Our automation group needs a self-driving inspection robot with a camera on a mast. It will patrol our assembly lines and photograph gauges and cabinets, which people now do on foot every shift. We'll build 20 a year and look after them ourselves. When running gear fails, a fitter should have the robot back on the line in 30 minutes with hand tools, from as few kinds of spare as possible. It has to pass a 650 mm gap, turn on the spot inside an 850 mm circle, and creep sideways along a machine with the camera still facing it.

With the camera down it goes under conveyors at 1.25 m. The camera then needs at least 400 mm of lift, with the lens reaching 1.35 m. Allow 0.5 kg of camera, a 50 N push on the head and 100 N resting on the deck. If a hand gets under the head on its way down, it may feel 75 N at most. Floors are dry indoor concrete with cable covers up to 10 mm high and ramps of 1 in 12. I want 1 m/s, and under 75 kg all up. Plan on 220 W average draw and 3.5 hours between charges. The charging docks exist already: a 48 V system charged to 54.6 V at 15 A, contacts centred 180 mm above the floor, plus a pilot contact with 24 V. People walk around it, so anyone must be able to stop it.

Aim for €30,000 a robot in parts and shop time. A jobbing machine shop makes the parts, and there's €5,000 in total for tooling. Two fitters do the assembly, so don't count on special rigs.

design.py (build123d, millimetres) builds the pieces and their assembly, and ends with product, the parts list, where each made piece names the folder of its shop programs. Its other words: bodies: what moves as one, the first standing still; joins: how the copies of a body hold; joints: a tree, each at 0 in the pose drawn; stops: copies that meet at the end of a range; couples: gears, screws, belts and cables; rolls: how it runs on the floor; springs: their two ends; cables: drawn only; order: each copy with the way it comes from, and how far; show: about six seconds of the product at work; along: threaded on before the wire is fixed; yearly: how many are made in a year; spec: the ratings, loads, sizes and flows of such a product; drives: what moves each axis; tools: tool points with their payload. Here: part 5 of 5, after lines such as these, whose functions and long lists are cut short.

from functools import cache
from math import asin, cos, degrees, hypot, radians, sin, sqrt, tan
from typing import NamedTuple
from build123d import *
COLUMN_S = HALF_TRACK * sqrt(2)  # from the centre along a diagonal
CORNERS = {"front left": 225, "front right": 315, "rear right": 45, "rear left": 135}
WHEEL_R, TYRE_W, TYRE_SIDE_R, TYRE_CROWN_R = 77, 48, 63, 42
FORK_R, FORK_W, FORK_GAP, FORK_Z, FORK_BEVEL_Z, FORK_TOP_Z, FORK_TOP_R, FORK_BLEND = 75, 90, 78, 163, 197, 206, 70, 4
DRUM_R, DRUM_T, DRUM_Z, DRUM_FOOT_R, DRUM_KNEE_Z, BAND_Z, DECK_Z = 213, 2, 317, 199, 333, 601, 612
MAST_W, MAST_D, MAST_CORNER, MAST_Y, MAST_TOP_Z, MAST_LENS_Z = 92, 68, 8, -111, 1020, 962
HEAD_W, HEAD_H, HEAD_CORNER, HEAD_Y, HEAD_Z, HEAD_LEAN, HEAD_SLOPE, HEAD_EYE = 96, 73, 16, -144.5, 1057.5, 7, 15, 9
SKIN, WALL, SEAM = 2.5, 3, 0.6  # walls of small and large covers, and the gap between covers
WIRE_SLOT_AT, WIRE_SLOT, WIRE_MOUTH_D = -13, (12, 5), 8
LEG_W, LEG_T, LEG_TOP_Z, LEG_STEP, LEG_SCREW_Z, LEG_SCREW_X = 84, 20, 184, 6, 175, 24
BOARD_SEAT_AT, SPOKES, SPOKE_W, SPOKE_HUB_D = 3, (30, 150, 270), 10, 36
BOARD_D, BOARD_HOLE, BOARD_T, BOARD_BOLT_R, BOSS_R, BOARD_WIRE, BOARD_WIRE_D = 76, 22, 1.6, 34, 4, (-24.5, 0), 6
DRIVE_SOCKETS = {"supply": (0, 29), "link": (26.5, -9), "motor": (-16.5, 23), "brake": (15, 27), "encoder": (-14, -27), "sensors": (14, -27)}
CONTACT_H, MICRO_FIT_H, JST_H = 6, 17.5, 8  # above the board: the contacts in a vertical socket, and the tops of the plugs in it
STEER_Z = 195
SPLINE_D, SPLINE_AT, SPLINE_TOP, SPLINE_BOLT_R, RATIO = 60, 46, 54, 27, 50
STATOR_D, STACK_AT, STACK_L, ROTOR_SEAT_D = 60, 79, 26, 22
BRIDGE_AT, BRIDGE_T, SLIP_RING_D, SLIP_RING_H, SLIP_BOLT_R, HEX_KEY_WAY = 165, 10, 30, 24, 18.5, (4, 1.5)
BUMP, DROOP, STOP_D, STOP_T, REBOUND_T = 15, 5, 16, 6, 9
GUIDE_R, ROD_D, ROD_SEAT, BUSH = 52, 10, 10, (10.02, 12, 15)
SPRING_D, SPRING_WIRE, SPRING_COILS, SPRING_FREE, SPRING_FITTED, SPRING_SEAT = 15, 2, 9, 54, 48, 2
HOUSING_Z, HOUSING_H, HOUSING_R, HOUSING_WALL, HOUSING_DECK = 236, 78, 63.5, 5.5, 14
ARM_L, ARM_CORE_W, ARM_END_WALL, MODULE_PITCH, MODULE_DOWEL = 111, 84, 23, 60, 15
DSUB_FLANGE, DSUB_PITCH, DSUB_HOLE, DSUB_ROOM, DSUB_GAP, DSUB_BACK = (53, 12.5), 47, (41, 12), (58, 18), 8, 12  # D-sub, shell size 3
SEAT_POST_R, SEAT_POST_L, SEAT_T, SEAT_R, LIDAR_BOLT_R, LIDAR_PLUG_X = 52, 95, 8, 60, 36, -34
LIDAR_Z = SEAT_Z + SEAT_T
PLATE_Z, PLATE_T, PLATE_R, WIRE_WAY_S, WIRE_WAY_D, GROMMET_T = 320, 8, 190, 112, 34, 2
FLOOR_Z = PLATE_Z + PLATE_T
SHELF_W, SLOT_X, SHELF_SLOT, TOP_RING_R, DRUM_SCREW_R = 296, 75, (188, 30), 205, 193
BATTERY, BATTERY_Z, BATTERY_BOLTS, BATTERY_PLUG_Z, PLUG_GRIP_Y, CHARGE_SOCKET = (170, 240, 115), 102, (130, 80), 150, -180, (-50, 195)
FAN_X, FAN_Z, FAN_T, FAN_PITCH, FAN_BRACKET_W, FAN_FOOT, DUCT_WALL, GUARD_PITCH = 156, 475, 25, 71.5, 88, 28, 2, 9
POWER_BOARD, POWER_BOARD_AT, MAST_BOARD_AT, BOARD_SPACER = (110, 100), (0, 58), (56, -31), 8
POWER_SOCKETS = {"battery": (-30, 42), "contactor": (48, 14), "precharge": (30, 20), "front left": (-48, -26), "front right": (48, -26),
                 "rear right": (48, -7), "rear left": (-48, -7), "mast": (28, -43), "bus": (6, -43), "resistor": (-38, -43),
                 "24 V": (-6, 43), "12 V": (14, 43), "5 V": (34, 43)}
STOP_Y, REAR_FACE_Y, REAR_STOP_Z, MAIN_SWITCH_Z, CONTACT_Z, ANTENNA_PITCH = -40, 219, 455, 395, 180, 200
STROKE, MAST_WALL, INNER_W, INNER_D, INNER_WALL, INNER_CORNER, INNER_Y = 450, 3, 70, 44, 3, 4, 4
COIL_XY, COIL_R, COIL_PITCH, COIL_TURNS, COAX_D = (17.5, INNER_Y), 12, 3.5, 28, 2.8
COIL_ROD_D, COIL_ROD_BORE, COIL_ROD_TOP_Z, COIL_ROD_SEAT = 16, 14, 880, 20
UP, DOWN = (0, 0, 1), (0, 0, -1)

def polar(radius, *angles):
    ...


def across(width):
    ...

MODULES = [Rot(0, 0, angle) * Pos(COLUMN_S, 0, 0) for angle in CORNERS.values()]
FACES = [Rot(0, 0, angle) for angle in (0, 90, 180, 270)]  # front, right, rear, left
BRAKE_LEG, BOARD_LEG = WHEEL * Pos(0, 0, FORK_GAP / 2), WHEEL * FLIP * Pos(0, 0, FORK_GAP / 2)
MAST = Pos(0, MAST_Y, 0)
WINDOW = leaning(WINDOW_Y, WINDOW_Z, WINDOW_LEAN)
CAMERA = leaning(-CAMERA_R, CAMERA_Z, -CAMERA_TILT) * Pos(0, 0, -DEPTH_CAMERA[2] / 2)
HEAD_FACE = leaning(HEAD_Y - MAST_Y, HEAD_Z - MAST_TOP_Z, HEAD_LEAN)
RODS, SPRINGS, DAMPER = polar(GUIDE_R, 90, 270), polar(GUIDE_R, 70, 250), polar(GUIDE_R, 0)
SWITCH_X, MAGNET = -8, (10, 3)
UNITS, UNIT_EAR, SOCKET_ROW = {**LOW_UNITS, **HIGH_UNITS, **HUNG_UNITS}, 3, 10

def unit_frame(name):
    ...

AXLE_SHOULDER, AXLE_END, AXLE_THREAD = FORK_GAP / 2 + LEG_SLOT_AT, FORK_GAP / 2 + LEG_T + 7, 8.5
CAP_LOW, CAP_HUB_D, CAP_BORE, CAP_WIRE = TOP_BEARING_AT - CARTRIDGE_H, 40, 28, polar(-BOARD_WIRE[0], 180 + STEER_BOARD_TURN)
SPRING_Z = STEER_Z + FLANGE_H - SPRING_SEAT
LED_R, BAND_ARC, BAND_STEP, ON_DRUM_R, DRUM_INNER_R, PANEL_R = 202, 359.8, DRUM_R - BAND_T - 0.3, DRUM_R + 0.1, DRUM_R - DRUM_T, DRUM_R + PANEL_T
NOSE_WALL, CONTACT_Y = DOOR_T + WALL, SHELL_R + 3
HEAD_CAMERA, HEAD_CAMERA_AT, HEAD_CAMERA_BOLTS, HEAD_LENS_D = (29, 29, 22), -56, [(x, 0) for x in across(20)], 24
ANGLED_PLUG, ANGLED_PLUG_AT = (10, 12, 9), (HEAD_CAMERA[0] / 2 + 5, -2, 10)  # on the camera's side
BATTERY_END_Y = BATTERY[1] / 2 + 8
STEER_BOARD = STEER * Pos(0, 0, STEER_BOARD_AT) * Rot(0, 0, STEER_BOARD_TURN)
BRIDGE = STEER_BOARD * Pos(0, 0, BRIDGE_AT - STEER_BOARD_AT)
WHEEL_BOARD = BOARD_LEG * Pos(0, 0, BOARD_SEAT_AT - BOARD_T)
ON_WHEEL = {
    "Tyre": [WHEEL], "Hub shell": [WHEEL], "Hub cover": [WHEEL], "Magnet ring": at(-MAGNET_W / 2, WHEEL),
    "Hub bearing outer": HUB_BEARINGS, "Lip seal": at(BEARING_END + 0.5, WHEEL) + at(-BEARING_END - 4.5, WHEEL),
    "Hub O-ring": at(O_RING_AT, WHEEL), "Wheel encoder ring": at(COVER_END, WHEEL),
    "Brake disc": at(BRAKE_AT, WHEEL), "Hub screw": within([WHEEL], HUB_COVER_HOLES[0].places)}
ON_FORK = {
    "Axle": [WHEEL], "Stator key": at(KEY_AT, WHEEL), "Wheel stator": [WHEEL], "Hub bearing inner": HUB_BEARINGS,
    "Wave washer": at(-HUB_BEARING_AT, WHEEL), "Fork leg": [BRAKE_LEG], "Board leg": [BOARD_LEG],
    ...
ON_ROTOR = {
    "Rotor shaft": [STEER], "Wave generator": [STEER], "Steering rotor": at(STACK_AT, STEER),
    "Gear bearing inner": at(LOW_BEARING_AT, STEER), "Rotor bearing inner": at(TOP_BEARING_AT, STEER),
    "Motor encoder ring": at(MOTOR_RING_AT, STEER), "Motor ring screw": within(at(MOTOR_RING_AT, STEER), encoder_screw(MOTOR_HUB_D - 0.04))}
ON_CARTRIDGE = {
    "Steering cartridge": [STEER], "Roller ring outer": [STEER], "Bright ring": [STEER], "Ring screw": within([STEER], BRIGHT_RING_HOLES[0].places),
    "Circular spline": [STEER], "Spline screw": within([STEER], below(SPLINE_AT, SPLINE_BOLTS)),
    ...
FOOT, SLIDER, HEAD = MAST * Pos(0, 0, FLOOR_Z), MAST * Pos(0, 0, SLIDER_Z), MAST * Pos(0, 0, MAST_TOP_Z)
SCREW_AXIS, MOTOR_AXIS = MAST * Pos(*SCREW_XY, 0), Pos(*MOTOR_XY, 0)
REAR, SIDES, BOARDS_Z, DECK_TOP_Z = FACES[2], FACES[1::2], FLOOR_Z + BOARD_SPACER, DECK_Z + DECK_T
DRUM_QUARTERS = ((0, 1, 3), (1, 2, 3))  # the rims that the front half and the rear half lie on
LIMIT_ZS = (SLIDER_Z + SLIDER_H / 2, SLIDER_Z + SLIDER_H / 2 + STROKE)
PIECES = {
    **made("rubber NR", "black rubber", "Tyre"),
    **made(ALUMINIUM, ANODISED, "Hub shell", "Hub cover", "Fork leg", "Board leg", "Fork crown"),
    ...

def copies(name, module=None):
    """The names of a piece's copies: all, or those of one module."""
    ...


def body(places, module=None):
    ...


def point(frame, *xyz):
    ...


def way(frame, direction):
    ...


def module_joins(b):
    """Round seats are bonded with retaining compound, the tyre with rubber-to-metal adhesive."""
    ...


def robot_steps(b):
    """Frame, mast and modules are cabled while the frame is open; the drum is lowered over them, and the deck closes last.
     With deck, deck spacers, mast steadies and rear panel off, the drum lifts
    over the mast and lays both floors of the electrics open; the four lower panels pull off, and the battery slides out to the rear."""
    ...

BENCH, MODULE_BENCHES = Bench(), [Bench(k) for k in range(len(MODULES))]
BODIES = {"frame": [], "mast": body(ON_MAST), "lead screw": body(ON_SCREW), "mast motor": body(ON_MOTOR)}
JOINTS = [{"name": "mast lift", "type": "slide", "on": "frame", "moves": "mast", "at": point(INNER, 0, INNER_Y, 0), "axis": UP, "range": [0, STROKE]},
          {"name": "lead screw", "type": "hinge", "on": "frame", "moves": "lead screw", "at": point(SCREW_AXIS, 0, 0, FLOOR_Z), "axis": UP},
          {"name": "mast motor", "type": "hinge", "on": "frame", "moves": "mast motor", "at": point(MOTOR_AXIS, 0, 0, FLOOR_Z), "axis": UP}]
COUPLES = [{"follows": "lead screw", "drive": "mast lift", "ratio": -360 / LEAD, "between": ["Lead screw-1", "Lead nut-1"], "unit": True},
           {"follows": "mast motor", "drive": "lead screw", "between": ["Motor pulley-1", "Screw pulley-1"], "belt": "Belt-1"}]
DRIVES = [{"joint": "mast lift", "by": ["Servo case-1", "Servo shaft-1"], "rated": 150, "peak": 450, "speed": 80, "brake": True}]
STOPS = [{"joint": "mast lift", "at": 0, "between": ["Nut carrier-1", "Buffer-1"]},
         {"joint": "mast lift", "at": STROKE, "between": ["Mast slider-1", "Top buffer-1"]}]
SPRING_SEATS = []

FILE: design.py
JOINS = (BENCH.join("glue", "Front window", "Front panel") + BENCH.join("glue", "Speaker mesh", "Front panel") + BENCH.join("glue", "Vent filter", "Vent panel")
         + BENCH.join("glue", "Hood roof", "Hood") + BENCH.join("glue", "Drum rim", "LED strip") + BENCH.join("glue", "Antenna", "Deck lid")
         + BENCH.join("press", "Door insert", "Front shell") + BENCH.join("glue", "Head glass", "Head bezel") + BENCH.join("glue", "Limit switch", "Outer tube")
         + BENCH.join("glue", "Coil rod", "Mast foot") + BENCH.join("glue", "Mast wiper", "Outer tube") + BENCH.join("press", "Top buffer", "Lead screw")
         + BENCH.join("press", "Screw guard", "Mast slider") + BENCH.join("press", "Battery plug", "Battery") + BENCH.join("magnet", "Catch magnet", "Catch keeper")
         + [join for half, quarters in enumerate(DRUM_QUARTERS) for join in BENCH.join("glue", ("Drum rim", *quarters), ("Drum panel", half))])
for k, (corner, bench) in enumerate(zip(CORNERS, MODULE_BENCHES)):
    cartridge, fork, rotor, wheel = (f"{corner} {part}" for part in ("cartridge", "fork", "rotor", "wheel"))
    suspension, steering, axis = f"{corner} suspension", f"{corner} steering", point(bench.frame, 0, 0, STEER_Z)
    BODIES |= {cartridge: body(ON_CARTRIDGE, k), fork: body(ON_FORK, k), rotor: body(ON_ROTOR, k), wheel: body(ON_WHEEL, k)}
    JOINTS += [{"name": suspension, "type": "slide", "on": "frame", "moves": cartridge, "at": axis, "axis": UP, "range": [-DROOP, BUMP]},
               {"name": steering, "type": "hinge", "on": cartridge, "moves": fork, "at": axis, "axis": UP},
               {"name": rotor, "type": "hinge", "on": cartridge, "moves": rotor, "at": axis, "axis": UP},
               {"name": wheel, "type": "hinge", "on": fork, "moves": wheel, "at": point(bench.frame, 0, 0, WHEEL_R), "axis": way(bench.frame, (0, 1, 0))}]
    COUPLES += [{"follows": rotor, "drive": steering, "ratio": -RATIO, "between": bench.names("Wave generator", "Flexspline"), "unit": True}]
    DRIVES += [{"joint": steering, "by": bench.names("Steering stator", "Steering rotor"), "rated": 8, "peak": 20, "speed": 180},
               {"joint": wheel, "by": bench.names("Wheel stator", "Magnet ring"), "rated": 3, "peak": 8, "speed": 900, "brake": True}]
    STOPS += [{"joint": suspension, "at": end, "between": bench.names((stop, 0), "Column housing")}
              for end, stop in ((BUMP, "Stop washer"), (-DROOP, "Rebound buffer"))]
    SPRING_SEATS += [{"copy": copy, "from": [cartridge, point(bench.frame, x, y, SPRING_Z)], "to": ["frame", point(bench.frame, x, y, SPRING_Z + SPRING_FITTED)]}
                     for copy, (x, y) in zip(bench.names("Spring"), SPRINGS)]
    JOINS += module_joins(bench)


# ---- Cables; in the body they are tied to the posts and to the shelf's slots
# Leads that pass a narrow bore have their contacts crimped beforehand, and the keyed housing clicked on behind it
def cable(d, colour, *legs):
    """Each leg is (body, frame, corners); the corners are rounded to a little over three diameters."""
    corners = [(name, (frame * Pos(*xyz)).position) for name, frame, points in legs for xyz in points]
    ways = [(b - a).normalized() for (_, a), (_, b) in zip(corners, corners[1:])]
    through = [(*corners[0], ways[0])]
    for (name, corner), a, b in zip(corners[1:], ways, ways[1:]):
        reach = 3.2 * d * tan(radians(a.get_angle(b) / 2))
        through += [(name, corner - a * reach, a), (name, corner + b * reach, b)]
    through.append((*corners[-1], ways[-1]))
    through = [step for step, last in zip(through, [None, *through]) if not last or (step[1] - last[1]).length > 0.5]
    return {"d": d, "finish": f"{colour} rubber", "through": [[name, [round(v, 2) for v in at], [round(v, 4) for v in to]] for name, at, to in through]}


def laid(start, *moves):
    """Corners in the body: a number climbs to that height, a pair runs level, a point is reached level and then upright."""
    corners = [tuple(start)]
    for move in moves:
        x, y, z = corners[-1]
        corners += [(x, y, move)] if isinstance(move, (int, float)) else [(*move[:2], z), *[tuple(move)] * (len(move) == 3)]
    return "frame", Location(), corners


def lead(d, colour, *way):
    return cable(d, colour, laid(*way))


def socket(board, name):
    """The cores run straight down through the plug to their contacts."""
    return point(board, *DRIVE_SOCKETS[name], BOARD_T + CONTACT_H)


def power(name):
    return point(Pos(*POWER_BOARD_AT, BOARDS_Z), *POWER_SOCKETS[name], BOARD_T + CONTACT_H)


def port(unit, n):
    """Socket n of a unit, counted from the middle of its row."""
    _, width, height = UNITS[unit][0]
    return point(unit_frame(unit), 8 * n, (width - SOCKET_ROW) / 2, height + 3)


def slot(side, y):
    return side * SLOT_X, y

def module_cables(k, corner, frame):
    cartridge, fork, lidar_port = f"{corner} cartridge", f"{corner} fork", port("Ethernet switch", (2, -2, -4, 4)[k])
    wire_z, riser_x, way_x, loop_z = HOUSING_Z + HOUSING_H / 2, -GUIDE_R - 2, WIRE_WAY_S - COLUMN_S, 381
    socket_x, plug_x, cross_y, inboard = -ARM_L - DSUB_BACK, DSUB_GAP + DSUB_BACK - ARM_L, LEG_SCREW_Z - WHEEL_R, -FORK_GAP / 2
    high, low = BOARD_SEAT_AT + MICRO_FIT_H + 7, BOARD_SEAT_AT + JST_H + 7  # room for a bend over the plugs
    slot_z, mouth = -WIRE_SLOT_AT + inboard - 1, AXLE_END + inboard + 3  # where the motor's leads enter the axle, and turn beyond its end
    over = lambda name, z: (*socket(STEER_BOARD, name)[:2], z)

    def in_leg(d, colour, name, z, *corners):
        """A lead through the fork that comes over its socket at that distance from the leg's inner face."""
        return cable(d, colour, (fork, frame * BOARD_LEG, [*corners, (*DRIVE_SOCKETS[name], z)]), (fork, frame, [socket(WHEEL_BOARD, name)]))

    def phase(pin_x, x, y, along):
        """One core of the motor: from the winding into the slot, out of the axle's end, and over to its pair of contacts."""
        end_x, end_y = DRIVE_SOCKETS["motor"][0] + pin_x, DRIVE_SOCKETS["motor"][1]
        return cable(1.5, "red", (fork, frame * BOARD_LEG, [(x, 30, slot_z + along), (x, y, slot_z + along), (x, y, mouth), (end_x, end_y, high)]),
                     (fork, frame * WHEEL_BOARD, [(end_x, end_y, BOARD_T + CONTACT_H)]))

    return [
        lead(6.5, "black", power(corner), loop_z, point(frame, way_x, 6, wire_z), point(frame, socket_x, 6, 0)[:2]),
        lead(5, "blue", lidar_port, 540 - 6 * k, point(frame, way_x, -6, wire_z), point(frame, socket_x, -6, 0)[:2]),
        cable(6.5, "black", ("frame", frame, [(plug_x, 6, wire_z), (riser_x, 6, wire_z)]),
              (cartridge, frame, [(riser_x, 6, loop_z), over("supply", loop_z), socket(STEER_BOARD, "supply")])),
        cable(5, "blue", ("frame", frame, [(plug_x, -6, wire_z), (riser_x, -6, wire_z), (riser_x, -6, 368), (LIDAR_PLUG_X, 0, 393), (LIDAR_PLUG_X, 0, LIDAR_Z + 10)])),
        cable(3.4, "red", (cartridge, frame, [(*CAP_WIRE[0], STEER_Z + STACK_AT + STACK_L + 5), (*CAP_WIRE[0], 375), over("motor", 375), socket(STEER_BOARD, "motor")])),
        cable(1.5, "grey", (cartridge, frame * BRIDGE, [(-7, -17, -1.2), (*DRIVE_SOCKETS["encoder"], -1.2)]), (cartridge, frame, [socket(STEER_BOARD, "encoder")])),
        cable(4.5, "black", (cartridge, frame, [socket(STEER_BOARD, "link"), over("link", 384), (*polar(SLIP_RING_D / 2, 20)[0], 384)])),
        # In the fork the cores run side by side, without a sheath
        in_leg(2, "black", "supply", high, (0, STEER_Z + BRIDGE_AT + BRIDGE_T - WHEEL_R - 8, inboard), (0, cross_y + 1, inboard), (-2, cross_y + 1, 11), (-2, 55, 11), (-2, 55, high)),
        in_leg(2, "yellow", "brake", 24, (-3, BOARD_D / 2, -FORK_GAP - 6), (-3, 68, -FORK_GAP - 11), (-3, cross_y - 3, -FORK_GAP - 11), (3, cross_y - 3, 11),
               (3, 66, 11), (12, 52, 24)),
        *(phase(*core) for core in ((-3, -1.5, -0.3, -3), (0, -0.8, 1.2, 1), (3, 0.9, 1.2, 1))),
        in_leg(1.5, "grey", "sensors", mouth, (0.6, 30, slot_z + 4), (0.6, -1.2, slot_z + 4), (0.6, -1.2, mouth)),
        in_leg(1.2, "grey", "encoder", low, (-7, -26, -1.9), (-20, -18, -1.9), (*BOARD_WIRE, -1.9), (*BOARD_WIRE, low))]


def camera_cable(k, face):
    behind = point(CAMERA, 0, 0, -30)
    bends = [point(CAMERA, 0, 0, 0), behind, (-30, -195, behind[2]), (-70, -165, behind[2])]
    return cable(3.5, "black", ("frame", face, bends[:-1]), laid(point(face, *bends[-1]), port("Computer", (-5, -2, 5, 2)[k])))


def mast_cables():
    """Up the hollow rod and then coiled for the head; straight in the front channel for the fixed camera and the limit switches."""
    board, channel_y, (coil_x, coil_y) = Pos(*MAST_BOARD_AT, BOARDS_Z), MAST_Y - 25.5, COIL_XY
    head = lead(COAX_D, "black", port("Computer", -3), 548, slot(1, -70), 290, (coil_x, MAST_Y + coil_y, COIL_ROD_TOP_Z - 5))
    for n in range(4 * COIL_TURNS + 1):  # 2110 of coax in a coil of 98, which the stroke draws out to 548
        (x, y), (dx, dy) = polar(COIL_R, 90 * n, 90 * n + 90)
        at = point(MAST, coil_x + x, coil_y + y, COIL_ROD_TOP_Z + 15 + COIL_PITCH * n / 4)
        head["through"].append(["frame" if n < 2 * COIL_TURNS else "mast", at, list(Vector(dx, dy, COIL_PITCH / radians(360)).normalized())])
    outlet = HEAD * HEAD_FACE * Pos(0, -ANGLED_PLUG[1] / 2, HEAD_CAMERA_AT) * Pos(ANGLED_PLUG_AT)
    head["through"] += cable(COAX_D, "black", ("mast", outlet, [(0, -20, 0), (0, 0, 0)]))["through"]
    servo = lambda z: point(MOTOR_AXIS, 28, 0, FLOOR_Z + z)
    switch = lambda z: (SWITCH_X, MAST_Y - 28, z - 12)
    return [head, lead(3.5, "black", port("Computer", -4), 543, (SLOT_X - 4, -75), 300, (12, channel_y, MAST_LENS_Z - 13)),
            lead(2, "grey", socket(board, "sensors"), 360, (76, -87), 308, (SWITCH_X, channel_y - 1, LIMIT_ZS[0] - 12)),
            cable(2, "grey", laid(socket(board, "sensors"), 364, (79, -89), 312, (0, channel_y, LIMIT_ZS[1] - 60)), laid(switch(LIMIT_ZS[1]))),
            lead(5, "black", power("mast"), 372, socket(board, "supply")),
            *(lead(d, colour, socket(board, name), FLOOR_Z + z, servo(z)[:2])
              for d, colour, name, z in ((4, "red", "motor", 68), (2.5, "yellow", "brake", 80), (3, "grey", "encoder", 92)))]


FRONT_CAMERA, PANEL_END_Y = point(WINDOW, 0, 0, -WALL - 9), REAR_FACE_Y - WALL - 38
CHARGE_X, CHARGE_Z, CHARGE_CORE_D = *CHARGE_SOCKET, 4.5  # single cores of 4 mm2
BODY_CABLES = [
    lead(8, "red", (10, -BATTERY_END_Y - 12, BATTERY_PLUG_Z + 8), 270, (72.5, 72.5), MAIN_SWITCH_Z, (16, 110), (4, PANEL_END_Y)),
    lead(8, "red", (-4, PANEL_END_Y, MAIN_SWITCH_Z), (-8, 148), power("battery")),
    # The pad's three leads hang in loops, so that they are plugged with the rear shell held 200 away
    lead(CHARGE_CORE_D, "black", (-3, CONTACT_Y, CONTACT_Z - 2), (-3, 134), (52, 134), 118, (CHARGE_X - 6, 146, CHARGE_Z), (CHARGE_X - 6, BATTERY_END_Y)),
    lead(CHARGE_CORE_D, "red", (3, CONTACT_Y, CONTACT_Z - 2), (3, 148), (38, 148), 130, (-30, 150), 245, port("Charge relay", 1.5)),
    lead(2.5, "yellow", (0, CONTACT_Y, CONTACT_Z + 3), (0, 156), (46, 156), 140, (-20, 158), 255, port("Charge relay", 0.5)),
    lead(CHARGE_CORE_D, "red", port("Charge relay", -1.5), 262, port("Charge fuse", 2)),
    lead(CHARGE_CORE_D, "red", port("Charge fuse", -2), 250, (CHARGE_X + 6, 146, CHARGE_Z), (CHARGE_X + 6, BATTERY_END_Y)),
    lead(3, "yellow", port("Charge relay", -0.5), 242, (-72.5, 72.5), 358, (-62, 120), 405, port("Safety controller", 0)),
    lead(8, "red", power("contactor"), 420, port("Contactor", -1)),
    lead(3, "yellow", port("Safety controller", -4), 430, port("Contactor", 1)),
    lead(4.5, "red", port("Safety controller", -3), 388, power("precharge")),
    lead(4, "red", power("resistor"), 372, port("Brake resistor", 0)),
    lead(4, "red", power("24 V"), 440, slot(-1, -20), 512, port("Converter 24 V", -1)),
    lead(4, "red", power("12 V"), 446, slot(-1, 60), 512, port("Converter 12 V", 1)),
    lead(4, "red", power("5 V"), 440, slot(1, -20), 512, port("Converter 5 V", 1)),
    lead(3, "orange", port("Converter 24 V", 1), 506, (-SLOT_X - 8, 0), 452, port("Safety controller", 4)),
    lead(3, "orange", port("Converter 24 V", 0), 556, port("Ethernet switch", 3)),
    lead(4, "orange", port("Converter 12 V", 0), 522, port("Fuse block", -2)),
    lead(4, "orange", port("Fuse block", 1), 536, port("Computer", 4)),
    *(lead(2, "orange", port("Fuse block", n), z, (side * (FAN_X + 14), 30, FAN_Z + 40)) for n, z, side in ((-1, 530, -1), (2, 552, 1))),
    lead(2, "orange", (2, LED_R + 1, BAND_Z + 5.5), (2, 140), 560, port("Fuse block", 0)),
    lead(3, "orange", port("Converter 5 V", -1), 508, port("Motion controller", 2)),
    lead(3, "yellow", (0, STOP_Y, DECK_Z - 38), 556, slot(1, 60), 436, port("Safety controller", -2)),
    lead(3, "yellow", (0, PANEL_END_Y, REAR_STOP_Z - 4), port("Safety controller", 2)),
    lead(3, "grey", port("Motion controller", 1), 502, slot(1, 48), 446, port("Safety controller", -5)),
    lead(3, "grey", port("Motion controller", -1), 502, slot(1, 30), 452, power("bus")),
    lead(3, "grey", port("Motion controller", -2), 508, slot(1, 8), 448, (0, 4), port("Inertial unit", 0)),
    lead(4, "blue", port("Computer", 1), 532, port("Motion controller", 0)),
    lead(5, "blue", port("Computer", 6), 546, port("Ethernet switch", 0)),
    lead(3.5, "black", FRONT_CAMERA, (0, -182), 535, (-72, -160), port("Computer", -6)),
    lead(3, "black", port("Speaker", 0), 440, (-66, -150), slot(-1, -50), 530, port("Computer", -1)),
    *(lead(1.5, "black", (x, 10, DECK_Z - 1.5), 582, port("Computer", n)) for x, n in zip(across(ANTENNA_PITCH), (3, 0))),
    *(camera_cable(k, face) for k, face in enumerate(FACES))]
CABLES = BODY_CABLES + mast_cables() + [c for k, (corner, frame) in enumerate(zip(CORNERS, MODULES)) for c in module_cables(k, corner, frame)]

RUN, TURNED = 480, ("front left", "rear right")
WHEEL_TURNS = degrees(RUN / WHEEL_R)

product = {
    "name": "Inspection robot with four wheel modules and a camera mast", "yearly": 20,
    "pieces": PIECES, "bodies": BODIES, "joins": JOINS, "joints": JOINTS, "couples": COUPLES, "drives": DRIVES, "stops": STOPS,
    "springs": SPRING_SEATS, "order": robot_steps(BENCH),
    # Rails. 48 V, 40 A: battery (fuse and protection inside), main switch, power board, whose fuses are ceramic 5 x 20 in holders and break 1500 A.
    #   Charging, 15 A: contact pad, charge relay, charge fuse, battery. The dock feeds the relay's coil through the pilot contact,
    #     so the pads are dead until it is docked; the safety controller watches the relay's mirror contact.
    #   48 V drives, 25 A peak: behind the contactor and its precharge; five branches fused 6.3 A time-lag, each on two contacts a pole.
    #     Above 58 V the chopper and brake resistor take what comes back.
    #   48 V logic, fused 1 A: always on, for the processors and encoders of the nine drive boards; the precharge has only capacitors to fill.
    #   48 V safe, fused 2 A: through the safety controller's relays, for the five brake coils and the gate drivers of all nine boards.
    #   24 V, 4 A: converter 24 V, for the safety controller, the contactor's coil, the Ethernet switch and through it the four lidars.
    #   12 V, 10 A: converter 12 V and fuse block, for the computer, two fans and the LED strip.  5 V, 6 A: converter 5 V, for the motion controller and inertial unit.
    # Each module has one black harness (drives, logic, safe, ground, CAN) through the plug in its arm to its steering drive board,
    # and on through the slip ring to its wheel drive board.
    #   Steering motor, 6 A peak: red lead to J3 of the steering board; its encoder ring is read by U1, the output's read head by a grey lead to J5.
    #   Wheel motor, 4 A rated and 11 A peak: three red cores of 0.75 mm2 through the axle to J3 of the wheel board; Hall sensors by a grey lead to J6,
    #   read head to J5, brake and its release switch by a yellow lead to J4. A released brake stops its bridge, and is reported on the bus.
    # Mast servo, 4 A peak: red lead to J3 of the mast drive board, brake (yellow) to J4, encoder (grey) to J5, two limit switches (grey) to J6.
    # Sensors: lidars by blue leads, through the same plugs, to the switch; four depth cameras, front and mast camera and speaker by black USB leads
    #   to the computer; the head camera by 3.3 m of GMSL2 coax, which feeds it too; inertial unit and CAN (500 kbit/s) by grey leads to the motion controller.
    # Both fans blow filtered air in along the shelf; it leaves under the four hoods.
    # The nine drive boards are alike, and varnished: J2 passes supply and bus on and is used only for steering, which leaves J4 and J6 free.
    # Stop: both buttons by yellow two-channel leads to the safety controller. It drops the contactor, whose mirror contact it watches, and cuts
    #   the safe rail: all five brakes close and no bridge can switch, whatever the processors do or the rolling wheels feed back.
    "cables": CABLES,
    "tools": [{"on": "Mast head-1", "at": [0, HEAD_Y, HEAD_Z], "payload_kg": 0.5}],
    "rolls": {"along": way(MODULES[1], (1, 0, 0)), "wheels": [[f"{corner} wheel", *copies("Tyre", k)] for k, corner in enumerate(CORNERS) if corner not in TURNED]},
    "show": [{"move": {"front left steering": 90, "rear right steering": -90}, "seconds": 0.8},
             {"move": {"roll": RUN, **{f"{corner} wheel": WHEEL_TURNS for corner in TURNED}}, "seconds": 1.6},
             {"move": {f"{corner} steering": 90 for corner in CORNERS}, "seconds": 0.8},
             {"move": {"mast lift": STROKE}, "seconds": 2}, {"light": True, "seconds": 0.5}, {"move": {"mast lift": 0}, "seconds": 1.5}],
    "spec": {"size": [556, 556, 1094], "grams": 60000, "volts": 48, "watts": 220, "run_hours": 3.5,
             "loads": [{"on": "Mast head-1", "newtons": 50, "way": [0, 1, 0]}, {"on": "Deck lid-1", "newtons": 100}]}}
